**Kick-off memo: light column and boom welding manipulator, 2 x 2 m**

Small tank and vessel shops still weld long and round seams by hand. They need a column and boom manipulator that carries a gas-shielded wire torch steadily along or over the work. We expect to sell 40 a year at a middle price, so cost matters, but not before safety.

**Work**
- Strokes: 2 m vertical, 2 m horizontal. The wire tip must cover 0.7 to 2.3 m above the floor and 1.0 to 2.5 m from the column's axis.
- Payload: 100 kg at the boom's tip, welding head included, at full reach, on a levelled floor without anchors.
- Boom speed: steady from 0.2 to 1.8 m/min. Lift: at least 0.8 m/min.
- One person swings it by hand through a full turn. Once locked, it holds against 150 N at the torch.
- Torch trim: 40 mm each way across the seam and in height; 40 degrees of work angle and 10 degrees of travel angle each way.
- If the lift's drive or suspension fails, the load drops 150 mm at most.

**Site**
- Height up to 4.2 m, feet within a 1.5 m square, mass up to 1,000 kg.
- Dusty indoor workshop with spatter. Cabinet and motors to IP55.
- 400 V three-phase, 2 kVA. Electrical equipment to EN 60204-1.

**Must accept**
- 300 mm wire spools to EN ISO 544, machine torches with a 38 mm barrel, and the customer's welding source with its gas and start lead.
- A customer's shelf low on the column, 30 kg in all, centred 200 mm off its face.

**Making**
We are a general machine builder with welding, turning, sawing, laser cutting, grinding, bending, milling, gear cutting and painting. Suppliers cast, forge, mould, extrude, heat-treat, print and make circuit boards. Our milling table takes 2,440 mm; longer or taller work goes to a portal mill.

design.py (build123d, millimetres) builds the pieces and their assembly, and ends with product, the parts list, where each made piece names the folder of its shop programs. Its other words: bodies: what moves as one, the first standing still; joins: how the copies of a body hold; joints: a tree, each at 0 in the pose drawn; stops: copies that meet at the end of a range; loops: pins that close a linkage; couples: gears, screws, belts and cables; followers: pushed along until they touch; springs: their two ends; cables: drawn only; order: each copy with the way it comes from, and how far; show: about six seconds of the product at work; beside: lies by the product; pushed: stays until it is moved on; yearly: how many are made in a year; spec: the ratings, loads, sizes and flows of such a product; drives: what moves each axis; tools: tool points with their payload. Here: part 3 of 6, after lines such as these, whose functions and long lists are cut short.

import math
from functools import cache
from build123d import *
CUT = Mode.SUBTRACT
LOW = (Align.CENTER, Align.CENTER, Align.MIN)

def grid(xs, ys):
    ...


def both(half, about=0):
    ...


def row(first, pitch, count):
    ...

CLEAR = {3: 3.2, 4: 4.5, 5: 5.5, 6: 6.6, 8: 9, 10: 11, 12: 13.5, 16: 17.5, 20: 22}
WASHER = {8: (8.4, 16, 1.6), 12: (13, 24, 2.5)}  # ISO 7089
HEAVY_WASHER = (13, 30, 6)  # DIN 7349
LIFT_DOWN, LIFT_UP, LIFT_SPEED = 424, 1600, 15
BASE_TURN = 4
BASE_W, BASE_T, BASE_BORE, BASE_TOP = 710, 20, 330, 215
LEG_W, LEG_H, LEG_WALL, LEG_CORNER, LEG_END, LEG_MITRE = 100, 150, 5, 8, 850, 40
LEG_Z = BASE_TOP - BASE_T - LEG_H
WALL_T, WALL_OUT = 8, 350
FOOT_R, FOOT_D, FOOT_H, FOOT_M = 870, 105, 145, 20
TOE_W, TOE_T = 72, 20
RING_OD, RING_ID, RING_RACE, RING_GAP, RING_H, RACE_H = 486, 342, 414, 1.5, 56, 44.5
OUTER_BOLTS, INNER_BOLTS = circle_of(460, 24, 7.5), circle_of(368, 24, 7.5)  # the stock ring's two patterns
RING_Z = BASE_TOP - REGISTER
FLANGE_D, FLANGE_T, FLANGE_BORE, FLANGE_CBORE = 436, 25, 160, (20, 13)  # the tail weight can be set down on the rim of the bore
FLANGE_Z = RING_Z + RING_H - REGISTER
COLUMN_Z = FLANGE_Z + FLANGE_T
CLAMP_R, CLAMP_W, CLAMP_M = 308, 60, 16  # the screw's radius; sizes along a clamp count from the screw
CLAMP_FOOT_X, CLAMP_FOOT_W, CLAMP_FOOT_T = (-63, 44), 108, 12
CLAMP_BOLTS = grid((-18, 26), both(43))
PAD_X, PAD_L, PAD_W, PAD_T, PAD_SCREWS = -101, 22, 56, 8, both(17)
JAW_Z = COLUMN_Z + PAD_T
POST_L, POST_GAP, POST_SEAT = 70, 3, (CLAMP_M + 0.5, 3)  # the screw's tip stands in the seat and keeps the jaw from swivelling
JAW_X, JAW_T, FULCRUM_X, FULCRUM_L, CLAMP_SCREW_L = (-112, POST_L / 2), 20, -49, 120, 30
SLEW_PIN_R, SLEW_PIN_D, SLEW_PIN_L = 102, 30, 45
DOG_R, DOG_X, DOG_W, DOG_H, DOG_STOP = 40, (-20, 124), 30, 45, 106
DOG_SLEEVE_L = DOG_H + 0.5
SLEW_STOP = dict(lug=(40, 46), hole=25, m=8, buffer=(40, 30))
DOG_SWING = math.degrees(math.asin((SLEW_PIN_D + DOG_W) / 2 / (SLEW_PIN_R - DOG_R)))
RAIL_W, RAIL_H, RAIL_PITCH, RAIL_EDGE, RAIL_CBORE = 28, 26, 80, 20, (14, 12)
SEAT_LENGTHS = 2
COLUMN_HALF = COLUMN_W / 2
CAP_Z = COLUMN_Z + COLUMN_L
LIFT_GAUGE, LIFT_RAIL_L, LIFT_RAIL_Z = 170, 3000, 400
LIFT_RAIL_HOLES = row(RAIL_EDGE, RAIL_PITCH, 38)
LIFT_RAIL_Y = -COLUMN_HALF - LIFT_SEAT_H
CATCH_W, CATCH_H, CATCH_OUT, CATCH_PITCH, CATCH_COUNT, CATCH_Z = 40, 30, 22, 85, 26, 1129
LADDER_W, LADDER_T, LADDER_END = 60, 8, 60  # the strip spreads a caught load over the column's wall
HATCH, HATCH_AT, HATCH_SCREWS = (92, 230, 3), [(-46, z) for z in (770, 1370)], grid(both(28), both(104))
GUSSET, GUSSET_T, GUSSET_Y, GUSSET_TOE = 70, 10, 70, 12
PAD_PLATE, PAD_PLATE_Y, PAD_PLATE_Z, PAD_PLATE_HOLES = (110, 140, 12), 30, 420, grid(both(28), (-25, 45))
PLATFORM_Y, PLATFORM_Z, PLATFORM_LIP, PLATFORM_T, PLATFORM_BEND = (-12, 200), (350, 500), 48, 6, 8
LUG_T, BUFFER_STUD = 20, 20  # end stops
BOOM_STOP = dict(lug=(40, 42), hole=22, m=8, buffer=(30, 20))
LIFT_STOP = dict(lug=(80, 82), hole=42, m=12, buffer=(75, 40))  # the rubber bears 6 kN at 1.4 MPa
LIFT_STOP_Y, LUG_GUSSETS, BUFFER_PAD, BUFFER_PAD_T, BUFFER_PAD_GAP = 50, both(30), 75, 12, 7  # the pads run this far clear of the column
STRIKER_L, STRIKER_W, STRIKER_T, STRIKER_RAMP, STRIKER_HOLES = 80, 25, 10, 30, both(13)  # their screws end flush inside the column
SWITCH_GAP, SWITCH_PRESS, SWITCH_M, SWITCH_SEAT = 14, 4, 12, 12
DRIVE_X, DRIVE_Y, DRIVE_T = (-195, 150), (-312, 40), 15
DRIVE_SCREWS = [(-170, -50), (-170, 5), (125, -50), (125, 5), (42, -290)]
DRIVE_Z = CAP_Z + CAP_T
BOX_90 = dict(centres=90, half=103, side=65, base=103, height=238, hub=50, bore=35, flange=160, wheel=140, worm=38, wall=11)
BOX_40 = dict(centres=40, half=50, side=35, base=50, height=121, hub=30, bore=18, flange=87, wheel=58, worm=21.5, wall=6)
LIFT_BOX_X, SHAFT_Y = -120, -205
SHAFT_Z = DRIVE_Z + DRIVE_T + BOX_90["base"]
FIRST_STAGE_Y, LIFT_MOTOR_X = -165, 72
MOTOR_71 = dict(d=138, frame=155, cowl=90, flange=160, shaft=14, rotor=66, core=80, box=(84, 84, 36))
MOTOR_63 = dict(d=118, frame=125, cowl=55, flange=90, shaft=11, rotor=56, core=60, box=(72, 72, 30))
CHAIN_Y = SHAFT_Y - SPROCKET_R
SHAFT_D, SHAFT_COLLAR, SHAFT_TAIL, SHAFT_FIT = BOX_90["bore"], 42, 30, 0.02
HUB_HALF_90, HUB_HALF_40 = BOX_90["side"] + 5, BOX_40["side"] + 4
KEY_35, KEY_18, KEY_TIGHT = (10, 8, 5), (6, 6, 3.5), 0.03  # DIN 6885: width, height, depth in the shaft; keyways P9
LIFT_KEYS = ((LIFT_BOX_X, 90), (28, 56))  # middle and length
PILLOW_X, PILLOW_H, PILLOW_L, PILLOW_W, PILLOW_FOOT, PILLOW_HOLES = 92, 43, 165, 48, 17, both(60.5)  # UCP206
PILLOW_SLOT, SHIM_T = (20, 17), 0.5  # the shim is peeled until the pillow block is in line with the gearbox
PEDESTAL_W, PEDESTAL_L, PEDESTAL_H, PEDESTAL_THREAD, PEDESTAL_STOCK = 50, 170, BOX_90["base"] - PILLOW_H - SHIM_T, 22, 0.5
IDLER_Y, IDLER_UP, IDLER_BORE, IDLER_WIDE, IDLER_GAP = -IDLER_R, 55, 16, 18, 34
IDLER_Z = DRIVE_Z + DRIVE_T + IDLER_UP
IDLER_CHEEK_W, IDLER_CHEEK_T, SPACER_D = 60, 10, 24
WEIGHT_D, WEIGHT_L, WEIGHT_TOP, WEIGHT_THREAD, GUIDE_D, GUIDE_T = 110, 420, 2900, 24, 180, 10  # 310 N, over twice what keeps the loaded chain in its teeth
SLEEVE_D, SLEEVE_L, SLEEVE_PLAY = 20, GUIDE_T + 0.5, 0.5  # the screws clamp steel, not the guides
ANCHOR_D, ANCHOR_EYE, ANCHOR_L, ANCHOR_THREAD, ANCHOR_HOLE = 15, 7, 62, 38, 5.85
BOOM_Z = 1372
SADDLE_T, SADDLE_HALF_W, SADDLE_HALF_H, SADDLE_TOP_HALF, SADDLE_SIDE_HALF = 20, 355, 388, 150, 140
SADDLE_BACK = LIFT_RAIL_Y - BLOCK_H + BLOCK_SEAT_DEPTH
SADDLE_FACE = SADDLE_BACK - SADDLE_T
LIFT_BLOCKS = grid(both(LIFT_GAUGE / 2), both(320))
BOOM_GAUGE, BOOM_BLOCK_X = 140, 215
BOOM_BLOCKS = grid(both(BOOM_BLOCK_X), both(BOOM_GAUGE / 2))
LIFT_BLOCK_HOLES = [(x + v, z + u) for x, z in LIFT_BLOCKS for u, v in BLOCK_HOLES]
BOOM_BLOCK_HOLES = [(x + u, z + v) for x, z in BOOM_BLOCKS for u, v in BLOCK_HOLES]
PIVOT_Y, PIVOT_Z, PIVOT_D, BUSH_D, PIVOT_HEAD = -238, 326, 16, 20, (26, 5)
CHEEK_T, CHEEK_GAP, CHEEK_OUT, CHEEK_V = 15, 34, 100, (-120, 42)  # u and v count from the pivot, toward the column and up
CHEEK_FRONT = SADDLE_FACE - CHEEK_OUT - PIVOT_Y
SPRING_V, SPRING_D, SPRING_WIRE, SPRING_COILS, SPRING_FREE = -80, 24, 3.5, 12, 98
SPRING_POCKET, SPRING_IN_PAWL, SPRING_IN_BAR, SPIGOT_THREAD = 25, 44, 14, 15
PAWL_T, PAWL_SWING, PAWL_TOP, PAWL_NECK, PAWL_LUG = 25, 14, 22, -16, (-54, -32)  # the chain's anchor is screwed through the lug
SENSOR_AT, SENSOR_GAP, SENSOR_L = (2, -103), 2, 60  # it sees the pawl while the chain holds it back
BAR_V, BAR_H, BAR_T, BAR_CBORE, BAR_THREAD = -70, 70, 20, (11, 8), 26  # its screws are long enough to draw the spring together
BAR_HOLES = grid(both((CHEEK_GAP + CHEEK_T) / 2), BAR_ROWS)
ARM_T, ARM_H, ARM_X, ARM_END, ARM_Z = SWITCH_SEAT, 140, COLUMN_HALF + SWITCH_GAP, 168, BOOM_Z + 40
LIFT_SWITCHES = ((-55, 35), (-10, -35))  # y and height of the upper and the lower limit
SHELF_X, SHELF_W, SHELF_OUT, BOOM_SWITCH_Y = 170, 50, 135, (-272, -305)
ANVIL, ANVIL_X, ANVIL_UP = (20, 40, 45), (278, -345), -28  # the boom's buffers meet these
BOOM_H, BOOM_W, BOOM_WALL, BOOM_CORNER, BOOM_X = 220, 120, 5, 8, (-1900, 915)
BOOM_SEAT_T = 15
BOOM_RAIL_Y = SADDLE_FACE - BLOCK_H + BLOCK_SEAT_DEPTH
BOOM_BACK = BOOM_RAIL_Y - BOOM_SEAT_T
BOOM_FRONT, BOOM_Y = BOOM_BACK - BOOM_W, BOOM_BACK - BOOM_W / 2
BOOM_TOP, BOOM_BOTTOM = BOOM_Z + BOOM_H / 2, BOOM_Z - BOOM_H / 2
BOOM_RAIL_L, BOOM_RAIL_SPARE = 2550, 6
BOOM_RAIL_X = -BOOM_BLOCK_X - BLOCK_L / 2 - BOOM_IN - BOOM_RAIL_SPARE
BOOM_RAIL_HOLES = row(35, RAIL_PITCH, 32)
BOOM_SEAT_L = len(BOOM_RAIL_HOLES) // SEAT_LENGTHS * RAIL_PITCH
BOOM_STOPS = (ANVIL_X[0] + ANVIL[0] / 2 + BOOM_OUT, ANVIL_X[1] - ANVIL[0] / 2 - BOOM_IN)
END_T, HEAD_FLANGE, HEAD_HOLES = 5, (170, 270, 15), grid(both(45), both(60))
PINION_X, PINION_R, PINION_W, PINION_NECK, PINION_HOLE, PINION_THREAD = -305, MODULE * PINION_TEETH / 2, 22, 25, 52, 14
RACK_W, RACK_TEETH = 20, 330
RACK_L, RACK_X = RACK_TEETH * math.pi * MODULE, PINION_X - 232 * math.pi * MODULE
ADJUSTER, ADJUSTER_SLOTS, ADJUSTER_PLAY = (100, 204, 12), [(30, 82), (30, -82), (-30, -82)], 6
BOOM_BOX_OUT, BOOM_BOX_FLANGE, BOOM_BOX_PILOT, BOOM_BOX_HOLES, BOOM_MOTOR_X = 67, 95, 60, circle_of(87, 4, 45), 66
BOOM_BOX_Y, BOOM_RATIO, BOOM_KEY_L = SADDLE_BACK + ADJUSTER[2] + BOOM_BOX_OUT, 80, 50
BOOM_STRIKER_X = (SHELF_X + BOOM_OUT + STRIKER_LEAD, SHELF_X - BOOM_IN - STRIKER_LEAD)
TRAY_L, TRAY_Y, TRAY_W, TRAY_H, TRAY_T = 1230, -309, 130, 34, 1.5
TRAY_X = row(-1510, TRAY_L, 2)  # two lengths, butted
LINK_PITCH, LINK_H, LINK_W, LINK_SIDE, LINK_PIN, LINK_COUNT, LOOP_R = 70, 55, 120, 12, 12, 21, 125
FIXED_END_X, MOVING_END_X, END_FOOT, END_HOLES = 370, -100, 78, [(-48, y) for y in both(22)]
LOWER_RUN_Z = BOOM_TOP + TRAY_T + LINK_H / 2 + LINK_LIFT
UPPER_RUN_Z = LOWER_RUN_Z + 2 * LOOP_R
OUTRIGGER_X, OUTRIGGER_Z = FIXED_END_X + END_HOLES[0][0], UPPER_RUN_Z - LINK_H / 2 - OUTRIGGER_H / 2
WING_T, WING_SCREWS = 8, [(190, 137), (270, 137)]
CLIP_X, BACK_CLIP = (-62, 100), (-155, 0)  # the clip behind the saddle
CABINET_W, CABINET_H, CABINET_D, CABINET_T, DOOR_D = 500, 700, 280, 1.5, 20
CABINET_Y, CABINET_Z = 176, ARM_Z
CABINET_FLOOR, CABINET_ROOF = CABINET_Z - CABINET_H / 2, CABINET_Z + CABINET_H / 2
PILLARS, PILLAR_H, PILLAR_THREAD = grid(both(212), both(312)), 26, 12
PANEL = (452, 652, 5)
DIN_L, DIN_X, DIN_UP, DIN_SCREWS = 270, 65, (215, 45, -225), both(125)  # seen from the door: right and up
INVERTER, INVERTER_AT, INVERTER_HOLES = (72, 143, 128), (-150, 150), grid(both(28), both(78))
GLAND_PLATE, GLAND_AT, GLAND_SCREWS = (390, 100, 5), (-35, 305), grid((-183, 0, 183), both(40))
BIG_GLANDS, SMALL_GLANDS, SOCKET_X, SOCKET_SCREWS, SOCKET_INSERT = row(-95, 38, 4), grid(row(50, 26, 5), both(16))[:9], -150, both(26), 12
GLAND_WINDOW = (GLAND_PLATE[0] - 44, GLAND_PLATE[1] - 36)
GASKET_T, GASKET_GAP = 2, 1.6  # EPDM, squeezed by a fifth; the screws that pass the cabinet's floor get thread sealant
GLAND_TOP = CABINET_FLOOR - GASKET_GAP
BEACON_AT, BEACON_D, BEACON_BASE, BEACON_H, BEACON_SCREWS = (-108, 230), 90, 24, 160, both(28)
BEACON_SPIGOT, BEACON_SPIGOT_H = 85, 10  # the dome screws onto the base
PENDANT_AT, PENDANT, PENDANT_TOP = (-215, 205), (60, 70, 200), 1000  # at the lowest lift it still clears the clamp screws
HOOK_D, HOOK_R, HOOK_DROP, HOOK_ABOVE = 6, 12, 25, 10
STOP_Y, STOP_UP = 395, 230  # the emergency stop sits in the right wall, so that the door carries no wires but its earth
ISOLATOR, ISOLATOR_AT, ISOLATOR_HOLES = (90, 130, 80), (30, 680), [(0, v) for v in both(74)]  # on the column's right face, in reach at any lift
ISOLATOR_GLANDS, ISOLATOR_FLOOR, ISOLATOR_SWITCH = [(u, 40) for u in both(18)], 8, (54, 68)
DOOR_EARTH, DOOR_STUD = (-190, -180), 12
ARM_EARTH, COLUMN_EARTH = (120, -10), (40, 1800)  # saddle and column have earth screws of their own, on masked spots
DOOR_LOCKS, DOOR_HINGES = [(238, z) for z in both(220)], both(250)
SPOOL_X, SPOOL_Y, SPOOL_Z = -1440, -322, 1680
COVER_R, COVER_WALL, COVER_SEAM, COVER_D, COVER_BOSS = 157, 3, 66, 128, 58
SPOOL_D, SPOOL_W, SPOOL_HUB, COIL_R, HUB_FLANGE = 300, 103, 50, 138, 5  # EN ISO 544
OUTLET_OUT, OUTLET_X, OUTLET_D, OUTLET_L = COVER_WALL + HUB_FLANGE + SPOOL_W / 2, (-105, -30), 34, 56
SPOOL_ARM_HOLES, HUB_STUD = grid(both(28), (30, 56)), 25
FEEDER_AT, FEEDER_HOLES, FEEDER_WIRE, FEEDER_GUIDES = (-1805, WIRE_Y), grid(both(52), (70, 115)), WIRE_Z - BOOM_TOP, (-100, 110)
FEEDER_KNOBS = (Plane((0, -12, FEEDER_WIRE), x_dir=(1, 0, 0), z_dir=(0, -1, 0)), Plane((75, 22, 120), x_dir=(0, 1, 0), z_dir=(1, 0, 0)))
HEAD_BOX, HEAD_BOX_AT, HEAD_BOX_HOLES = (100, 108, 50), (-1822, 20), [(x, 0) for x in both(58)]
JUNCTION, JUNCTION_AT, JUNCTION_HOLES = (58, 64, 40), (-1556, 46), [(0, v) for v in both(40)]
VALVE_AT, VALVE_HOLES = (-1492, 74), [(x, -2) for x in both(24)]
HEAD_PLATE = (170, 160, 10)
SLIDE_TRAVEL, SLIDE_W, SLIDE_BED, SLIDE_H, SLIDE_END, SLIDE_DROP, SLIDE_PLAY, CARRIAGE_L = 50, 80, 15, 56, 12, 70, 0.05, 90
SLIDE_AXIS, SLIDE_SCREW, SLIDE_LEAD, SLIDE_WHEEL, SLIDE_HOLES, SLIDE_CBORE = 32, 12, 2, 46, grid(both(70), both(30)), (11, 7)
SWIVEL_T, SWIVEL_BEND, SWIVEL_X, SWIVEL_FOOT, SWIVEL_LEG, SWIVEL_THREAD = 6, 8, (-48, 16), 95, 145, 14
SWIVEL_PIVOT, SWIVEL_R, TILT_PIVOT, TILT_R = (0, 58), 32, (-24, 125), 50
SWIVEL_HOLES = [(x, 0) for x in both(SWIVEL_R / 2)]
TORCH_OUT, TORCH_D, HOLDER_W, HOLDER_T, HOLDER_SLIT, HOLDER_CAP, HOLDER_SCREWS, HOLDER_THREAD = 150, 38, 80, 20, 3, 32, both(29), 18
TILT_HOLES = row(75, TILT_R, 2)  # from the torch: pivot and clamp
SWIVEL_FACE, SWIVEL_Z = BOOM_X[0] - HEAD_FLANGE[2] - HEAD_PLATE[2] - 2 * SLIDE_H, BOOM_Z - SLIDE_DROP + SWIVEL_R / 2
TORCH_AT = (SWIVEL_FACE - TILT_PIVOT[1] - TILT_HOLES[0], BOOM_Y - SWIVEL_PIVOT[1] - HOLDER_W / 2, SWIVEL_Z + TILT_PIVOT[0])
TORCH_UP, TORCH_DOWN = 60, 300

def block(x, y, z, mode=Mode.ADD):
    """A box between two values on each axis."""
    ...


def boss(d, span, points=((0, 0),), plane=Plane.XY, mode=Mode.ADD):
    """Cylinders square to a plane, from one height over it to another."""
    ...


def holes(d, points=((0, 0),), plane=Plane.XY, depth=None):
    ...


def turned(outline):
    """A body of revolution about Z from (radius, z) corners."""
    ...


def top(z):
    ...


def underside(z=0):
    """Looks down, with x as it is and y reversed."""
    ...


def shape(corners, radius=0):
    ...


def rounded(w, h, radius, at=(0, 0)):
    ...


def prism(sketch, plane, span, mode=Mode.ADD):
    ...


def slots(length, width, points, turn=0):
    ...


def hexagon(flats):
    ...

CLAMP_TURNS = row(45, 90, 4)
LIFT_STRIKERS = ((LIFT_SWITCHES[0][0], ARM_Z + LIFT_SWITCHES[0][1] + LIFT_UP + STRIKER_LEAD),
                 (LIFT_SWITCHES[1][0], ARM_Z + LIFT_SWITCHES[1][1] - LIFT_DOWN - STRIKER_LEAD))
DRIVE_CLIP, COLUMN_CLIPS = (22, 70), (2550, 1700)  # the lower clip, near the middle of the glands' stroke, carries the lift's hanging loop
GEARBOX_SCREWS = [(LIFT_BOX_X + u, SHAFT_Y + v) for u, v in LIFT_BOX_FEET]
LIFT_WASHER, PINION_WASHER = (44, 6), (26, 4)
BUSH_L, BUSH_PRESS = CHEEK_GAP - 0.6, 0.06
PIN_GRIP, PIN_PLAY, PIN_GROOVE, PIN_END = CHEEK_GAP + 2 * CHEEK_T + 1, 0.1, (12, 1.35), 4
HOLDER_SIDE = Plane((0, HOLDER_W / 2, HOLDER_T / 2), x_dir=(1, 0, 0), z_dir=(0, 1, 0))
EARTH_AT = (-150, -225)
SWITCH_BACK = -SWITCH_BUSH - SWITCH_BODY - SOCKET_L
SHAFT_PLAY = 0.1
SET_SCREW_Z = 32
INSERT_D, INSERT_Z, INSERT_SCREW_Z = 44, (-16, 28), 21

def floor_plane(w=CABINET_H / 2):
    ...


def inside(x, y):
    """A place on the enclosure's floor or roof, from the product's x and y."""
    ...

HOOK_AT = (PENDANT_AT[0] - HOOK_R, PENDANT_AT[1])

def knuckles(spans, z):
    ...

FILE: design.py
@cache
def make_enclosure():
    w, h, t = CABINET_W, CABINET_H, CABINET_T
    with BuildPart() as box:
        extrude(rounded(w, h, 3), CABINET_D)
        prism(rounded(w - 2 * t, h - 2 * t, t), Plane.XY, (t, CABINET_D - t), CUT)
        prism(rounded(w - 40, h - 40, 5), Plane.XY, (CABINET_D - t, CABINET_D), CUT)
        boss(20, (0, PILLAR_H), PILLARS)
        boss(14, (CABINET_D - 12, CABINET_D), DOOR_LOCKS)
        boss(8, (0, PILLAR_THREAD), PILLARS, mode=CUT)
        boss(8, (PILLAR_H - PILLAR_THREAD, PILLAR_H), PILLARS, mode=CUT)
        boss(6, (CABINET_D - 12, CABINET_D), DOOR_LOCKS, mode=CUT)
        knuckles([(-20, -0.2)], (CABINET_D - 10, CABINET_D - 0.5))
        prism(rounded(*GLAND_WINDOW, 5, inside(*GLAND_AT)), floor_plane(), (-t, 0), CUT)
        holes(CLEAR[5], [inside(GLAND_AT[0] + u, GLAND_AT[1] + v) for u, v in GLAND_SCREWS], floor_plane(), t)
        holes(CLEAR[HOOK_D], [inside(*HOOK_AT)], floor_plane(), t)
        boss(22.3, (-w / 2, t - w / 2), [(STOP_UP, STOP_Y - CABINET_Y)], Plane.YZ, CUT)
        boss(CLEAR[5], (0, t), [inside(BEACON_AT[0] + u, BEACON_AT[1]) for u in BEACON_SCREWS], floor_plane(-h / 2), CUT)
        boss(10, (0, t), [inside(*BEACON_AT)], floor_plane(-h / 2), CUT)
    return box.part


@cache
def make_enclosure_door():
    w, h, t = CABINET_W, CABINET_H, CABINET_T
    with BuildPart() as door:
        prism(rounded(w, h, 3), Plane.XY, (CABINET_D, CABINET_D + DOOR_D))
        prism(rounded(w - 12, h - 12, 3), Plane.XY, (CABINET_D, CABINET_D + DOOR_D - t), CUT)  # its rim carries the gasket
        boss(14, (CABINET_D, CABINET_D + DOOR_D), DOOR_LOCKS)
        holes(CLEAR[6], DOOR_LOCKS)
        boss(5, both(DOOR_STUD / 2, CABINET_D + DOOR_D - t - DOOR_STUD / 2), [DOOR_EARTH])
        knuckles([(0, 20)], (CABINET_D + 0.5, CABINET_D + 10))
    return door.part


@cache
def make_gland_gasket():
    with BuildPart() as gasket:
        extrude(rounded(*GLAND_PLATE[:2], 6), GASKET_T)
        extrude(rounded(*GLAND_WINDOW, 5), GASKET_T, mode=CUT)
        holes(CLEAR[5], GLAND_SCREWS)
    return gasket.part


@cache
def make_beacon_gasket():
    with BuildPart() as gasket:
        Cylinder(BEACON_D / 2 + 4, GASKET_T, align=LOW)
        holes(20)
        holes(CLEAR[5], [(x, 0) for x in BEACON_SCREWS])
    return gasket.part


@cache
def make_din_rail():  # EN 60715 top hat, 35 x 7.5
    side = [(13.5, 0), (13.5, 6.5), (17.5, 6.5), (17.5, 7.5), (12.5, 7.5), (12.5, 1)]
    with BuildPart() as bar:
        prism(shape(side + [(-y, z) for y, z in reversed(side)]), Plane.YZ, both(DIN_L / 2))
        holes(CLEAR[5], [(x, 0) for x in DIN_SCREWS])
    return bar.part


# name: rail, place along it, width, height, depth, poles
DIN_GEAR = {"Main breaker": (0, -85, 54, 85, 70, 3), "Lift motor breaker": (0, -25, 45, 90, 78, 3), "Power supply": (0, 35, 40, 124, 112, 4), "Safety relay": (0, 90, 23, 99, 114, 4),
            "Main contactor": (1, -90, 45, 77, 86, 4), "Phase relay": (1, -51, 18, 90, 66, 2), "Lift contactors": (1, 10, 90, 77, 86, 8), "Lift load monitor": (1, 90, 45, 90, 110, 4),
            "Terminal strip": (2, -60, 115, 100, 62, 22), "Power terminals": (2, 62, 105, 48, 46, 20)}


@cache
def make_din_gear(name):
    _, _, w, h, d, poles = DIN_GEAR[name]
    with BuildPart() as gear:
        block(both(w / 2), both(h / 2), (4, 0.72 * d))
        block(both(w / 2), both(0.26 * h), (4, d))
        block(both(w / 2), both(17.5), (6.5, 7.5), CUT)
        block(both(w / 2), both(16.8), (4, 6.5), CUT)
        holes(min(6, 0.6 * w / poles), grid(row(w / poles / 2 - w / 2, w / poles, poles), both(0.38 * h)), top(0.72 * d), 4)
    return gear.part


@cache
def make_inverter():
    w, h, d = INVERTER
    with BuildPart() as inverter:
        block(both(w / 2), both(h / 2 + 14), (0, 3))
        prism(rounded(w, h, 4), Plane.XY, (0, d))
        for x in row(-27, 9, 7):
            block(both(2.5, x), both(h / 2), (6, 36), CUT)
        block(both(22), (25, 50), (d - 2, d), CUT)
        boss(22, (d, d + 6))
        holes(CLEAR[5], INVERTER_HOLES)
    return inverter.part


@cache
def make_ring_terminal():
    with BuildPart() as lug:
        Cylinder(5, 1, align=LOW)
        block(both(2.5), (-18, 0), (0, 1))
        block(both(2.5), (-18, -10), (0, 5))
        holes(5.3)
    return lug.part


@cache
def make_gland(m, bore):
    with BuildPart() as gland:
        boss(m, (-8, 0))
        extrude(hexagon(m + 4), 5)
        add(turned([(0, 5), (m / 2 + 1.5, 5), (m / 2 + 1.5, m), (bore / 2 + 1, 1.35 * m), (0, 1.35 * m)]))
        holes(bore)
    return gland.part


@cache
def make_pendant_connector():
    with BuildPart() as plug:
        extrude(rounded(40, 66, 4), 4)
        extrude(rounded(44, 36, 5), 26)
        prism(rounded(48, 38, 6), Plane.XY, (26, 66))
        boss(22, (66, 82))
        boss(23, (-SOCKET_INSERT, 0))
        holes(CLEAR[5], [(0, y) for y in SOCKET_SCREWS], depth=5)
    return plug.part


@cache
def make_beacon_base():
    with BuildPart() as base:
        add(turned([(0, 0), (BEACON_D / 2 + 4, 0), (BEACON_D / 2 + 4, 8), (BEACON_D / 2, BEACON_BASE), (0, BEACON_BASE)]))
        boss(BEACON_SPIGOT, (BEACON_BASE, BEACON_BASE + BEACON_SPIGOT_H))
        boss(30, (BEACON_BASE, BEACON_BASE + 70))  # lamp
        holes(5, [(x, 0) for x in BEACON_SCREWS], underside(), 14)
    return base.part


@cache
def make_beacon_dome():
    r = BEACON_D / 2
    with BuildPart() as dome:
        Cone(r, r - 3, BEACON_H - BEACON_BASE, align=LOW)
        fillet(dome.edges().sort_by(Axis.Z)[-1], 16)
        add(turned([(0, 0), (r - 3, 0), (r - 6, BEACON_H - BEACON_BASE - 16), (r - 17, BEACON_H - BEACON_BASE - 4), (0, BEACON_H - BEACON_BASE - 4)]), mode=CUT)
        boss(BEACON_SPIGOT, (0, BEACON_SPIGOT_H), mode=CUT)
    return dome.part


PENDANT_EYE = CABINET_FLOOR - HOOK_DROP - HOOK_R + HOOK_D / 2 - PENDANT_TOP
PENDANT_KEYS = grid(both(15), row(-20, -27, 4))  # up, down, out, in, weld, stop, reset, and the boom's jog / run selector
PENDANT_KNOBS = grid(both(15), [-178])  # boom speed and wire speed, 5 k each


@cache
def make_pendant_front():
    """Hangs from the origin, its buttons toward -x."""
    d, w, h = PENDANT
    with BuildPart() as front:
        prism(rounded(w, h, 10, (0, -h / 2)), Plane.YZ, (-d / 2, -d / 2 + 18))
        boss(22, (-d / 2 - 4, -d / 2), PENDANT_KEYS, Plane.YZ)
        boss(18, (-d / 2 - 14, -d / 2), PENDANT_KNOBS, Plane.YZ)
    return front.part


@cache
def make_pendant_back():
    d, w, h = PENDANT
    with BuildPart() as case:
        prism(rounded(w, h, 10, (0, -h / 2)), Plane.YZ, (-d / 2 + 18, d / 2))
        prism(rounded(w - 6, h - 6, 7, (0, -h / 2)), Plane.YZ, (-d / 2 + 18, d / 2 - 3), CUT)
        prism(rounded(26, PENDANT_EYE + 8, 10, (0, PENDANT_EYE / 2 + 2)), Plane.YZ, both(1))
        prism(slots(30, 14, [(0, PENDANT_EYE - 14.95)], 90), Plane.YZ, both(2), CUT)
        boss(20, (-h - 20, -h + 1))
    return case.part


@cache
def make_mushroom(neck=0):
    """An emergency stop's head, 40 across; on the cabinet it has a 22 mm threaded neck."""
    with BuildPart() as head:
        add(turned([(0, 0), (14, 0), (14, 12), (20, 14), (20, 21), (13, 26), (0, 27)]))
        if neck:
            boss(22, (-neck, 0))
    return head.part


@cache
def make_isolator():
    w, h, d = ISOLATOR
    with BuildPart() as case:
        extrude(rounded(24, h + 36, 5), 3)
        extrude(rounded(w, h, 6), d)
        prism(rounded(w - 6, h - 2 * ISOLATOR_FLOOR, 3), Plane.XY, (3, d - 3), CUT)
        extrude(rounded(*ISOLATOR_SWITCH, 3), d)
        holes(22, plane=top(d), depth=14)
        boss(20, (-ISOLATOR_FLOOR, 0), ISOLATOR_GLANDS, floor_plane(h / 2), CUT)
        holes(CLEAR[5], ISOLATOR_HOLES)
    return case.part


@cache
def make_isolator_handle():
    with BuildPart() as handle:
        extrude(rounded(64, 64, 6), 6)
        boss(48, (6, 18))
        prism(rounded(12, 54, 5), Plane.XY, (18, 34))
        boss(22, (-14, 0))
    return handle.part


@cache
def make_contact_block(w, h, d):
    with BuildPart() as contacts:
        extrude(rounded(w, h, 3), d)
        holes(22, plane=underside(), depth=14)
    return contacts.part


@cache
def make_plug(d, length):
    r = d / 2
    return turned([(0, 0), (0.4 * r, 0), (0.55 * r, 0.15 * length), (0.85 * r, 0.3 * length), (r, 0.62 * length), (r, 0.7 * length), (0.75 * r, 0.7 * length), (0.75 * r, length), (0, length)])


# ================================================================ bought units: welding head
OUTLET = Plane((OUTLET_X[0], -COIL_R, OUTLET_OUT), z_dir=(-1, 0, 0))


@cache
def make_spool_cover_back():
    r, t = COVER_R, COVER_WALL
    with BuildPart() as cover:
        add(turned([(0, 0), (r - 6, 0), (r - 2, 2), (r, 6), (r, COVER_SEAM - 8), (r + 3, COVER_SEAM - 8), (r + 3, COVER_SEAM), (r - t, COVER_SEAM), (r - t, t + 3), (r - t - 3, t), (0, t)]))
        boss(OUTLET_D, (OUTLET_X[0] - OUTLET_X[1], 0), plane=OUTLET)
        boss(2 * (r - t), (t + 3, COVER_D), mode=CUT)
        boss(20, (OUTLET_X[0] - OUTLET_X[1], 0), plane=OUTLET, mode=CUT)
        block((r - 1, r + 9), both(22), (COVER_SEAM - 14, COVER_SEAM))  # hinge
        holes(CLEAR[12])
    return cover.part


@cache
def make_spool_cover_lid():
    r, t, d, b = COVER_R, COVER_WALL, COVER_D, COVER_BOSS
    with BuildPart() as lid:
        with BuildSketch(Plane.XZ) as section:
            Polygon((r + 3, COVER_SEAM), (r + 3, COVER_SEAM + 8), (r, COVER_SEAM + 8), (r - 1, d), (b + 3, d), (b - 3, d + 12), (0, d + 12), (0, d + 12 - t),
                    (b - 5, d + 12 - t), (b + 1, d - t), (r - 1 - t, d - t), (r - t, COVER_SEAM), align=None)
            fillet(section.vertices().sort_by_distance((r - 1, d, 0))[0], 12)
            fillet(section.vertices().sort_by_distance((r - 1 - t, d - t, 0))[0], 12 - t)
            fillet(section.vertices().sort_by_distance((b - 3, d + 12, 0))[0], 6)
        revolve(axis=Axis.Z)
        prism(Rot(0, 0, 105) * rounded(14, 36, 3, (r + 4, 0)), Plane.XY, (COVER_SEAM, COVER_SEAM + 16))  # latch
        boss(OUTLET_D + 1, (OUTLET_X[0] - OUTLET_X[1] - 1, 0), plane=OUTLET, mode=CUT)
        holes(CLEAR[8])
    return lid.part


HUB_END = COVER_D + 12 - COVER_WALL


@cache
def make_spool_hub():
    with BuildPart() as hub:
        boss(12, (-HUB_STUD, COVER_WALL))
        boss(100, (COVER_WALL, COVER_WALL + HUB_FLANGE))
        boss(SPOOL_HUB, (COVER_WALL, HUB_END))
        holes(8, plane=top(HUB_END), depth=20)
    return hub.part


@cache
def make_wire_spool():
    r, w, hub = SPOOL_D / 2, SPOOL_W, SPOOL_HUB / 2 + 0.25
    return turned([(hub, 0), (r, 0), (r, 5), (COIL_R, 5), (COIL_R, w - 5), (r, w - 5), (r, w), (hub, w)])


@cache
def make_spool_nut():
    with BuildPart() as nut:
        extrude(hexagon(68), 12)
        holes(SPOOL_HUB)
    return nut.part


@cache
def make_wire_outlet():
    return turned([(3, 6), (8, -8), (10, -8), (10, 0), (OUTLET_D / 2, 0), (OUTLET_D / 2, 38), (13, 42), (13, OUTLET_L), (3, OUTLET_L)])


@cache
def make_wire_feeder():
    """The wire runs along x at y = 0, ahead of the foot."""
    with BuildPart() as feeder:
        extrude(rounded(124, 104, 6, (0, 74)), 6)
        block(both(40), (24, 49), (6, 32))
        prism(rounded(150, 116, 10, (0, 88)), Plane.XZ, (-49, -5))
        boss(62, (-49, -119), [(0, 100)], Plane.XZ)  # motor
        boss(14, FEEDER_GUIDES, [(0, FEEDER_WIRE)], Plane.YZ)
        boss(30, both(5), grid(both(38), both(14, FEEDER_WIRE)), Plane.XZ)  # feed and pressure rolls
        block((72, 104), (3, 9), both(18, FEEDER_WIRE))
        boss(12, (-3, 5), [(80, FEEDER_WIRE - 10), (88, FEEDER_WIRE + 10), (96, FEEDER_WIRE - 10)], Plane.XZ)  # straightener
        block(both(75), (-9, 5), (134, 146))  # pressure arm
        boss(16, (-5, 3), [(x, 122) for x in row(-54, 36, 4)], Plane.XZ)
        boss(18, (-18, 0), plane=FEEDER_KNOBS[0])
        for face in FEEDER_KNOBS:
            boss(8, (-16, 0), plane=face, mode=CUT)
        holes(CLEAR[5], FEEDER_HOLES, depth=7)
    return feeder.part

@cache
def make_feeder_knob():
    return turned([(0, -12), (4, -12), (4, 0), (8, 0), (8, 8), (20, 10), (20, 22), (16, 26), (0, 26)])


@cache
def make_head_box():
    w, h, d = HEAD_BOX
    with BuildPart() as box:
        extrude(rounded(w + 30, 30, 5), 3)
        extrude(rounded(w, h, 6), d)
        prism(rounded(w - 6, h - 6, 3), Plane.XY, (3, d - 3), CUT)
        boss(34, (d, d + 14), [(12, 18)])  # wire speed knob
        boss(20, (h / 2 - 1, h / 2 + 22), [(20, d / 2)], Plane.XZ)
        holes(CLEAR[5], HEAD_BOX_HOLES)
    return box.part


@cache
def make_torch_junction():
    w, h, d = JUNCTION
    with BuildPart() as box:
        extrude(rounded(24, h + 30, 5), 3)
        extrude(rounded(w, h, 3), d)
        holes(32, plane=top(d), depth=22)
        holes(CLEAR[5], JUNCTION_HOLES)
    return box.part


@cache
def make_gas_valve():
    with BuildPart() as valve:
        extrude(rounded(62, 22, 4), 3)
        extrude(rounded(34, 42, 5), 44)
        boss(22, (44, 52))
        holes(CLEAR[5], VALVE_HOLES)
    return valve.part


SLIDE_HALF = CARRIAGE_L / 2 + SLIDE_TRAVEL
UPPER_SLIDE = Pos(0, -SLIDE_DROP, SLIDE_H) * Rot(0, 0, 90)


def dovetail(play=0):
    return shape([(-14 - play, SLIDE_BED), (14 + play, SLIDE_BED), (19 + play, SLIDE_BED + 8 + play), (-19 - play, SLIDE_BED + 8 + play)])


def slide_bed():
    with BuildPart() as bed:
        block(both(SLIDE_HALF + SLIDE_END), both(SLIDE_W / 2), (0, SLIDE_BED))
        prism(dovetail(), Plane.YZ, both(SLIDE_HALF))
        for side in (1, -1):
            block((side * SLIDE_HALF, side * (SLIDE_HALF + SLIDE_END)), both(SLIDE_W / 4), (0, SLIDE_H - 8))
        holes(SLIDE_SCREW + SHAFT_PLAY, [(0, SLIDE_AXIS)], Plane.YZ)
    return bed.part


def slide_carriage():
    with BuildPart() as carriage:
        block(both(CARRIAGE_L / 2), both(SLIDE_W / 2), (SLIDE_BED + SLIDE_PLAY, SLIDE_H))
        prism(dovetail(SLIDE_PLAY), Plane.YZ, both(CARRIAGE_L), CUT)
        holes(SLIDE_SCREW + SHAFT_PLAY, [(0, SLIDE_AXIS)], Plane.YZ)
    return carriage.part


@cache
def make_cross_slide_bed():
    with BuildPart() as bed:
        add(slide_bed())
        holes(CLEAR[6], SLIDE_HOLES)
        holes(SLIDE_CBORE[0], SLIDE_HOLES, top(SLIDE_BED), SLIDE_CBORE[1])
    return bed.part


@cache
def make_cross_slide_middle():
    with BuildPart() as middle:
        add(slide_carriage())
        add(UPPER_SLIDE * slide_bed())
    return middle.part


@cache
def make_cross_slide_carriage():
    with BuildPart() as carriage:
        add(slide_carriage())
        holes(8, SWIVEL_HOLES, top(SLIDE_H), SWIVEL_THREAD)
    return carriage.part


@cache
def make_slide_spindle():  # with its collar and handwheel
    end = SLIDE_HALF + SLIDE_END + SLIDE_PLAY
    with BuildPart() as spindle:
        boss(SLIDE_SCREW, both(end))
        boss(20, (-end - 6, -end))
        boss(24, (end, end + 14))
        boss(SLIDE_WHEEL, (end + 14, end + 32))
        chamfer(spindle.edges().sort_by(Axis.Z)[-1], 3)
    return spindle.part


@cache
def make_torch():
    r = TORCH_D / 2
    return turned([(0, -TORCH_DOWN), (1.5, -TORCH_DOWN), (1.5, 12 - TORCH_DOWN), (9, 12 - TORCH_DOWN), (13, 35 - TORCH_DOWN), (13, 90 - TORCH_DOWN), (10, 92 - TORCH_DOWN), (10, -100),
                   (r, -90), (r, TORCH_UP), (0, TORCH_UP)])


# ================================================================ where the copies stand
def seat(origin, z, x):
    return Plane(origin, x_dir=x, z_dir=z).location


def flat(x, y, z):
    return Pos(x, y, z)


def down(x, y, z):
    return seat((x, y, z), (0, 0, -1), (1, 0, 0))


def front(x, y, z):
    return seat((x, y, z), (0, -1, 0), (1, 0, 0))


def back(x, y, z):
    return seat((x, y, z), (0, 1, 0), (-1, 0, 0))


def right(x, y, z):
    return seat((x, y, z), (1, 0, 0), (0, 1, 0))


def left(x, y, z):
    return seat((x, y, z), (-1, 0, 0), (0, -1, 0))


def up_column(x, y, z):
    return seat((x, y, z), (0, -1, 0), (0, 0, 1))


def along_boom(x, y, z):
    return seat((x, y, z), (0, 1, 0), (1, 0, 0))


def on(places, points=((0, 0),), z=0):
    return [p * Pos(u, v, z) for p in (places if isinstance(places, list) else [places]) for u, v in points]


def under(places, points=((0, 0),), z=0):
    return [p * Rot(180, 0, 0) for p in on(places, points, z)]


def in_keyway(shaft, key, d, middle):
    return shaft * seat((0, d / 2 - key[2], middle), (0, 1, 0), (1, 0, 0))


def loop_pivots(loop_x):
    """The cable chain's pivots (x, z), a pitch apart: along the upper run, round the loop and back along the tray."""
    def spot(s):
        s -= loop_x - FIXED_END_X
        turn = min(max(s / LOOP_R, 0), math.pi)
        return (loop_x + LOOP_R * math.sin(turn) + min(s, 0) - max(s - math.pi * LOOP_R, 0), LOWER_RUN_Z + LOOP_R * (1 + math.cos(turn)))
    runs = [0]
    for _ in range(LINK_COUNT):
        s = runs[-1] + LINK_PITCH
        for _ in range(8):
            s += LINK_PITCH - math.dist(spot(s), spot(runs[-1]))
        runs.append(s)
    return [spot(s) for s in runs]


def chain_pivots(boom=0):
    """The loop rolls half as far as the boom runs."""
    loop_x = FIXED_END_X
    for _ in range(12):
        loop_x += (MOVING_END_X - boom - loop_pivots(loop_x)[-1][0]) / 2
    return loop_pivots(loop_x)


def link_angles(pivots):
    return [round(math.degrees(math.atan2(a[1] - b[1], b[0] - a[0])), 6) % 360 for a, b in zip(pivots, pivots[1:])]


PIVOTS = chain_pivots()
LINKS = [Pos(x, TRAY_Y, z) * Rot(0, angle, 0) for (x, z), angle in zip(PIVOTS, link_angles(PIVOTS))]
MOVING_END = Pos(MOVING_END_X, TRAY_Y, LOWER_RUN_Z) * Rot(0, 180, 0)
BASE = Rot(0, 0, BASE_TURN)
CORNERS = [BASE * Rot(0, 0, turn) for turn in CLAMP_TURNS]
CLAMPS = on(CORNERS, [(CLAMP_R, 0)])
JAW_TOP, DOG = JAW_Z + JAW_T, BASE * Pos(DOG_R, 0, BASE_TOP)
LIFT_RAILS = [up_column(x, LIFT_RAIL_Y, LIFT_RAIL_Z) for x in both(LIFT_GAUGE / 2)]
BOOM_RAILS = [along_boom(BOOM_RAIL_X, BOOM_RAIL_Y, z) for z in both(BOOM_GAUGE / 2, BOOM_Z)]
RACK = front(RACK_X, BOOM_RAIL_Y + RACK_W, BOOM_Z)
LIFT_STOP_BACK, BOOM_STOP_BACK = ARM_H / 2 + BUFFER_PAD_T + LIFT_STOP["buffer"][1] + LUG_T, BOOM_STOP["buffer"][1] + LUG_T
SLEW_STOP_BACK = DOG_W / 2 + SLEW_STOP["buffer"][1] + LUG_T
SLEW_LUGS = [DOG * Rot(0, 0, way * DOG_SWING) * side(DOG_STOP, way * SLEW_STOP_BACK, 0) for way, side in ((-1, back), (1, front))]
LIFT_LUGS = [seat((COLUMN_HALF, LIFT_STOP_Y, ARM_Z + LIFT_UP + LIFT_STOP_BACK), (0, 0, -1), (0, 1, 0)),
             seat((COLUMN_HALF, LIFT_STOP_Y, ARM_Z - LIFT_DOWN - LIFT_STOP_BACK), (0, 0, 1), (0, -1, 0))]
BOOM_LUGS = [seat((BOOM_STOPS[0] + BOOM_STOP_BACK, BOOM_BACK, BOOM_Z + ANVIL_UP), (-1, 0, 0), (0, 0, 1)),
             seat((BOOM_STOPS[1] - BOOM_STOP_BACK, BOOM_BACK, BOOM_Z + ANVIL_UP), (1, 0, 0), (0, 0, -1))]
HATCHES, ISOLATOR_PLACE = [back(x, COLUMN_HALF, z) for x, z in HATCH_AT], right(COLUMN_HALF, *ISOLATOR_AT)
STRIKERS = [seat((COLUMN_HALF, y, z), (1, 0, 0), (0, 0, 1)) for y, z in LIFT_STRIKERS] + [down(x, y, BOOM_BOTTOM) for x, y in zip(BOOM_STRIKER_X, BOOM_SWITCH_Y)]
SWITCHES = [left(ARM_X, y, ARM_Z + z) * Rot(0, 0, 90) for y, z in LIFT_SWITCHES] + [flat(SHELF_X, y, BOOM_BOTTOM - SWITCH_GAP) for y in BOOM_SWITCH_Y]
FOOT_PAD = left(-COLUMN_HALF, PAD_PLATE_Y, PAD_PLATE_Z)
DRIVE, LIFT_BOX, SHAFT = flat(0, 0, DRIVE_Z), right(LIFT_BOX_X, SHAFT_Y, SHAFT_Z), right(0, SHAFT_Y, SHAFT_Z)
LIFT_MOTOR_Y, LIFT_MOTOR_Z = SHAFT_Y + FIRST_STAGE_Y, SHAFT_Z + BOX_90["centres"] - BOX_40["centres"]
LIFT_MOTOR = right(LIFT_BOX_X + LIFT_MOTOR_X, LIFT_MOTOR_Y, LIFT_MOTOR_Z)
PILLOW, IDLER = flat(PILLOW_X, SHAFT_Y, SHAFT_Z - PILLOW_H), right(0, IDLER_Y, IDLER_Z)
SADDLE, PIVOT = front(0, SADDLE_BACK, BOOM_Z), right(0, PIVOT_Y, BOOM_Z + PIVOT_Z)
PAWL_LUG_Z = BOOM_Z + PIVOT_Z + PAWL_LUG[1]
SENSOR = left(PAWL_T / 2 + SENSOR_GAP, PIVOT_Y + SENSOR_AT[0], BOOM_Z + PIVOT_Z + SENSOR_AT[1])
PLUGS = [place * Pos(0, 0, SWITCH_BACK) * Rot(0, 0, turn) for place, turn in zip(SWITCHES, (180, 180, 0, 0))] + [SENSOR * Pos(0, 0, -SENSOR_L) * Rot(0, 0, 90)]
WEIGHT_ENDS = [flat(0, 0, WEIGHT_TOP), down(0, 0, WEIGHT_TOP - WEIGHT_L)]
ANCHORS = [flat(0, CHAIN_Y, PAWL_LUG_Z - 19), flat(0, 0, WEIGHT_TOP - 16)]
CHAIN_ENDS = [p * right(0, 0, ANCHOR_L - ANCHOR_EYE) for p in ANCHORS]
SPRING_BAR = front(0, PIVOT_Y + CHEEK_FRONT, BOOM_Z + PIVOT_Z + BAR_V)
SPRING_AXIS = SPRING_BAR * Pos(0, SPRING_V - BAR_V)
BOOM_BOX = up_column(PINION_X, BOOM_BOX_Y, BOOM_Z - PINION_R)
BOOM_WORM = flat(PINION_X - BOX_40["centres"], BOOM_BOX_Y, BOOM_Z - PINION_R)
BOOM_MOTOR = BOOM_WORM * Pos(0, 0, BOOM_MOTOR_X)
ADJUSTER_PLACE = front(PINION_X, SADDLE_BACK + ADJUSTER[2], BOOM_Z - PINION_R)
CLIPS = [flat(x, SADDLE_BACK - SADDLE_T / 2, BOOM_Z + SADDLE_HALF_H) for x in CLIP_X] + [flat(*DRIVE_CLIP, DRIVE_Z + DRIVE_T) * Rot(0, 0, 90)]
CLIPS += [seat((DRIVE_CLIP[0], COLUMN_HALF, z), (0, 1, 0), (0, 0, -1)) for z in COLUMN_CLIPS] + [seat((BACK_CLIP[0], SADDLE_BACK, BOOM_Z + BACK_CLIP[1]), (0, 1, 0), (0, 0, 1))]
FIXED_END, TRAYS = flat(FIXED_END_X, TRAY_Y, UPPER_RUN_Z), [flat(x, TRAY_Y, BOOM_TOP) for x in TRAY_X]
CABINET = back(0, CABINET_Y, CABINET_Z)
PANEL_PLACE, DOOR_FACE = CABINET * Pos(0, 0, PILLAR_H), CABINET * Pos(0, 0, CABINET_D + DOOR_D)
PANEL_TOP = PANEL_PLACE * Pos(0, 0, PANEL[2])
CABINET_STOP = right(CABINET_W / 2, STOP_Y, CABINET_Z + STOP_UP)
EARTHS = on(PANEL_TOP, [EARTH_AT]) + on(right(ARM_X + ARM_T, 0, ARM_Z), [ARM_EARTH]) + [back(COLUMN_EARTH[0], COLUMN_HALF, COLUMN_EARTH[1])] + under(DOOR_FACE, [DOOR_EARTH], -CABINET_T)
DIN_RAILS = on(PANEL_TOP, [(DIN_X, v) for v in DIN_UP])
GLANDS, BEACON_PLACE = down(*GLAND_AT, GLAND_TOP - GLAND_PLATE[2]), flat(*BEACON_AT, CABINET_ROOF + GASKET_GAP)
PENDANT_PLACE, SPOOL = flat(*PENDANT_AT, PENDANT_TOP), front(SPOOL_X, SPOOL_Y, SPOOL_Z)
BOOM_FACE, TIP = front(0, BOOM_FRONT, BOOM_Z), left(BOOM_X[0], BOOM_Y, BOOM_Z)
TORCH, FEEDER, CROSS_SLIDE = flat(*TORCH_AT), flat(*FEEDER_AT, BOOM_TOP), TIP * Pos(0, 0, HEAD_FLANGE[2] + HEAD_PLATE[2])
SLIDES, HOLDER = [CROSS_SLIDE, CROSS_SLIDE * UPPER_SLIDE], TORCH * Pos(0, 0, -HOLDER_T / 2)
SWIVEL = seat((SWIVEL_FACE, BOOM_Y - SWIVEL_PIVOT[1], SWIVEL_Z), (-1, 0, 0), (0, 0, 1))
SWIVEL_WASHERS = on(SLIDES[1], SWIVEL_HOLES[::-1], SLIDE_H + SWIVEL_T) + on(HOLDER * HOLDER_SIDE.location, [(x, 0) for x in TILT_HOLES], SWIVEL_T)  # pivot and clamp of each angle
SUPPLY_PLUG, WELD_PLUG = (-1560, 250, 32), (-1540, 330, 17)

AT = {
    "Base plate": on(BASE, z=BASE_TOP - BASE_T), "Base hub": on(CORNERS[0], z=LEG_Z), "Leg": on(CORNERS, z=LEG_Z + LEG_H / 2),
    "Base wall": on([BASE * Rot(0, 0, turn) for turn in row(0, 90, 4)], [(0, WALL_OUT - WALL_T / 2)], LEG_Z + LEG_H / 2),
    "Toe plate": on(CORNERS, [(FOOT_R, 0)], LEG_Z + LEG_WALL), "Levelling foot": on(CORNERS, [(FOOT_R, 0)]), "Foot lock nut": on(CORNERS, [(FOOT_R, 0)], LEG_Z + LEG_WALL + TOE_T),
    "Ring outer race": on(BASE, z=RING_Z), "Ring inner race": [flat(0, 0, RING_Z)], "Ring bolt": on(BASE, OUTER_BOLTS, RING_Z + RACE_H),
    "Clamp foot": on(CLAMPS, z=BASE_TOP), "Clamp post": on(CLAMPS, z=BASE_TOP + CLAMP_FOOT_T), "Fulcrum screw": on(CLAMPS, [(FULCRUM_X, 0)], JAW_TOP),
    "Clamp foot bolt": on(CLAMPS, CLAMP_BOLTS, BASE_TOP + CLAMP_FOOT_T), "Clamp jaw": on(CLAMPS, z=JAW_Z), "Clamp pad": on(CLAMPS, [(PAD_X, 0)], COLUMN_Z),
    "Pad screw": on(CLAMPS, [(PAD_X, y) for y in PAD_SCREWS], JAW_TOP), "Clamp screw": on(CLAMPS, z=JAW_Z - POST_GAP - POST_SEAT[1] + CLAMP_SCREW_L),
    "Slew dog": [DOG], "Dog sleeve": [DOG], "Dog screw": on(DOG, z=DOG_SLEEVE_L + WASHER[12][2]), "Slew pin": [down(-SLEW_PIN_R, 0, FLANGE_Z)],
    "Slew stop lug": SLEW_LUGS, "Slew buffer": on(SLEW_LUGS, [(0, SLEW_STOP["hole"])], LUG_T),

    "Column flange": [flat(0, 0, FLANGE_Z)], "Flange screw": on(Pos(), INNER_BOLTS, COLUMN_Z - FLANGE_CBORE[1]), "Column tube": [flat(0, 0, COLUMN_Z)],
    "Hand hole cover": HATCHES, "Cover screw": on(HATCHES, HATCH_SCREWS, HATCH[2]),
    "Lift rail seat": [up_column(LIFT_GAUGE / 2, -COLUMN_HALF, LIFT_RAIL_Z)],
    "Left rail seat": [up_column(-LIFT_GAUGE / 2, -COLUMN_HALF, LIFT_RAIL_Z)], "Ladder strip": [up_column(0, -COLUMN_HALF, CATCH_Z - LADDER_END)],
    "Catch block": [front(0, -COLUMN_HALF - LADDER_T, z) for z in row(CATCH_Z, CATCH_PITCH, CATCH_COUNT)], "Cap plate": [flat(0, 0, CAP_Z)],
    "Cap gusset": [p for y in both(GUSSET_Y) for p in (front(COLUMN_HALF, y + GUSSET_T / 2, CAP_Z), back(-COLUMN_HALF, y - GUSSET_T / 2, CAP_Z))]
    + [lug * right(x - GUSSET_T / 2, 0, 0) for lug in LIFT_LUGS for x in LUG_GUSSETS],
    "Foot pad": [FOOT_PAD], "Platform bracket": [flat(-COLUMN_HALF - PAD_PLATE[2], 0, PLATFORM_Z[0]) * Rot(0, 0, 180)], "Platform screw": on(FOOT_PAD, PAD_PLATE_HOLES, PAD_PLATE[2] + PLATFORM_T),
    "Lift rail": LIFT_RAILS, "Lift rail screw": on(LIFT_RAILS, [(x, 0) for x in LIFT_RAIL_HOLES], RAIL_H - RAIL_CBORE[1]),
    "Runner block": [up_column(x, LIFT_RAIL_Y, BOOM_Z + z) for x, z in LIFT_BLOCKS] + [along_boom(x, BOOM_RAIL_Y, BOOM_Z + z) for x, z in BOOM_BLOCKS],
    "Lift stop lug": LIFT_LUGS, "Lift buffer": on(LIFT_LUGS, [(0, LIFT_STOP["hole"])], LUG_T),
    "Buffer pad": [side(COLUMN_HALF + BUFFER_PAD_GAP + BUFFER_PAD / 2, LIFT_STOP_Y, z) for side, z in zip((down, flat), both(ARM_H / 2, ARM_Z))],
    "Stop lug": BOOM_LUGS, "Buffer": on(BOOM_LUGS, [(0, BOOM_STOP["hole"])], LUG_T), "Anvil": [front(x, SADDLE_FACE, BOOM_Z + ANVIL_UP) for x in ANVIL_X],
    "Striker": STRIKERS, "Striker screw": on(STRIKERS, [(x, 0) for x in STRIKER_HOLES], STRIKER_T), "Limit switch": SWITCHES, "Switch plunger": SWITCHES,
    "Switch nut": under(SWITCHES, z=-SWITCH_SEAT) + under(SENSOR, z=PAWL_T / 2 + SENSOR_GAP - CHEEK_GAP / 2 - CHEEK_T), "Slack chain sensor": [SENSOR], "Sensor plug": PLUGS,

    "Drive plate": [DRIVE], "Drive plate screw": on(DRIVE, DRIVE_SCREWS, DRIVE_T), "Gearbox screw": under(DRIVE, GEARBOX_SCREWS),
    "Gearbox nut": on(DRIVE, GEARBOX_SCREWS, DRIVE_T + BOX_90["wall"]),
    "Lift gear case": [LIFT_BOX], "Lift worm wheel": [LIFT_BOX], "Lift worm": [front(LIFT_BOX_X, SHAFT_Y, SHAFT_Z + BOX_90["centres"])], "Lift input worm": on(LIFT_MOTOR, z=-LIFT_MOTOR_X),
    "Lift motor stator": [LIFT_MOTOR], "Lift motor rotor": [LIFT_MOTOR], "Lift brake": on(LIFT_MOTOR, z=MOTOR_71["frame"]), "Lift motor cowl": on(LIFT_MOTOR, z=MOTOR_71["frame"]),
    "Lift shaft": [SHAFT], "Gearbox key": [in_keyway(SHAFT, KEY_35, SHAFT_D, LIFT_KEYS[0][0])], "Sprocket key": [in_keyway(SHAFT, KEY_35, SHAFT_D, LIFT_KEYS[1][0])],
    "Lift shaft washer": under(LIFT_BOX, z=-HUB_HALF_90), "Lift shaft screw": under(LIFT_BOX, z=-HUB_HALF_90 - LIFT_WASHER[1]),
    "Lift sprocket": [SHAFT], "Sprocket set screw": [SHAFT * left((SHAFT_FIT - SHAFT_D) / 2 - 16, 0, SET_SCREW_Z)],
    "Bearing pedestal": on(PILLOW, z=-SHIM_T - PEDESTAL_H), "Pillow shim": on(PILLOW, z=-SHIM_T), "Pillow block": on(SHAFT, z=PILLOW_X), "Pillow insert": on(SHAFT, z=PILLOW_X),
    "Insert set screw": [SHAFT * left((SHAFT_FIT - SHAFT_TAIL) / 2 - 6, 0, PILLOW_X + INSERT_SCREW_Z)],
    "Pillow washer": on(PILLOW, [(0, y) for y in PILLOW_HOLES], PILLOW_FOOT), "Pillow bolt": on(PILLOW, [(0, y) for y in PILLOW_HOLES], PILLOW_FOOT + HEAVY_WASHER[2]),
    "Idler cheek": on(IDLER, z=-IDLER_GAP / 2 - IDLER_CHEEK_T) + on(IDLER, z=IDLER_GAP / 2), "Idler spacer": on(IDLER, z=-IDLER_GAP / 2) + on(IDLER, z=IDLER_WIDE / 2),
    "Idler sprocket": [IDLER], "Idler bearing": [IDLER], "Idler bolt": under(IDLER, z=-IDLER_GAP / 2 - IDLER_CHEEK_T), "Idler nut": on(IDLER, z=IDLER_GAP / 2 + IDLER_CHEEK_T),
    "Tail weight": [flat(0, 0, WEIGHT_TOP - WEIGHT_L)], "Weight guide": WEIGHT_ENDS, "Guide sleeve": WEIGHT_ENDS, "Guide washer": on(WEIGHT_ENDS, z=SLEEVE_L) + on(DOG, z=DOG_SLEEVE_L),
    "Weight screw": on(WEIGHT_ENDS[1], z=SLEEVE_L + WASHER[12][2]),
    "Chain anchor": ANCHORS, "Anchor nut": [flat(0, CHAIN_Y, PAWL_LUG_Z), *on(WEIGHT_ENDS[0], z=SLEEVE_L + WASHER[12][2])], "Connecting link": CHAIN_ENDS, "Link plate": CHAIN_ENDS,

    "Saddle plate": [SADDLE], "Block screw": on(SADDLE, LIFT_BLOCK_HOLES, SADDLE_T) + under(SADDLE, BOOM_BLOCK_HOLES),
    "Pawl cheek": on(PIVOT, z=-CHEEK_GAP / 2 - CHEEK_T), "Sensor cheek": on(PIVOT, z=CHEEK_GAP / 2), "Pawl": on(PIVOT, z=-PAWL_T / 2), "Pawl bush": on(PIVOT, z=-BUSH_L / 2),
    "Pawl pin": on(PIVOT, z=-CHEEK_GAP / 2 - CHEEK_T), "Pawl pin clip": on(PIVOT, z=PIN_GRIP - CHEEK_GAP / 2 - CHEEK_T + 0.02),
    "Pawl spring": under(SPRING_AXIS, z=SPRING_IN_BAR), "Spring spigot": on(SPRING_AXIS, z=-SPRING_IN_PAWL), "Spring bar": [SPRING_BAR], "Spring bar screw": on(SPRING_BAR, BAR_HOLES, BAR_T - BAR_CBORE[1]),
    "Left arm": [right(-ARM_X - ARM_T, 0, ARM_Z)], "Right arm": [right(ARM_X, 0, ARM_Z)], "Switch shelf": [flat(SHELF_X, SADDLE_FACE, BOOM_BOTTOM - SWITCH_GAP - SWITCH_SEAT)],
    "Outrigger wing": on(SADDLE, z=-WING_T), "Outrigger tube": [flat(OUTRIGGER_X, SADDLE_BACK, OUTRIGGER_Z)], "Wing screw": under(SADDLE, WING_SCREWS, -WING_T),
    "Cable clip": CLIPS, "Clip screw": on(CLIPS, z=3),

    "Adjuster plate": [ADJUSTER_PLACE], "Adjuster washer": under(ADJUSTER_PLACE, ADJUSTER_SLOTS), "Adjuster screw": under(ADJUSTER_PLACE, ADJUSTER_SLOTS, -WASHER[8][2]),
    "Boom gearbox screw": on(ADJUSTER_PLACE, BOOM_BOX_HOLES, ADJUSTER[2]), "Boom gearbox nut": under(ADJUSTER_PLACE, BOOM_BOX_HOLES, -10),
    "Boom gear case": [BOOM_BOX], "Boom worm wheel": [BOOM_BOX], "Boom worm": [BOOM_WORM], "Boom motor stator": [BOOM_MOTOR], "Boom motor rotor": [BOOM_MOTOR],
    "Boom encoder": on(BOOM_MOTOR, z=MOTOR_63["frame"]), "Boom motor cowl": on(BOOM_MOTOR, z=MOTOR_63["frame"]),
    "Pinion shaft": [BOOM_BOX], "Pinion key": [in_keyway(BOOM_BOX, KEY_18, BOX_40["bore"], 0)], "Pinion washer": under(BOOM_BOX, z=-HUB_HALF_40), "Pinion screw": under(BOOM_BOX, z=-HUB_HALF_40 - PINION_WASHER[1]),

    "Boom tube": [flat(0, BOOM_Y, BOOM_Z)], "Boom rail seat": on([BOOM_RAILS[0], BOOM_RAILS[1] * Pos(BOOM_RAIL_L, 0) * Rot(0, 0, 180)],
                                                                  [(x, 0) for x in row(BOOM_RAIL_HOLES[0] - RAIL_PITCH / 2, BOOM_SEAT_L, SEAT_LENGTHS)], -BOOM_SEAT_T),
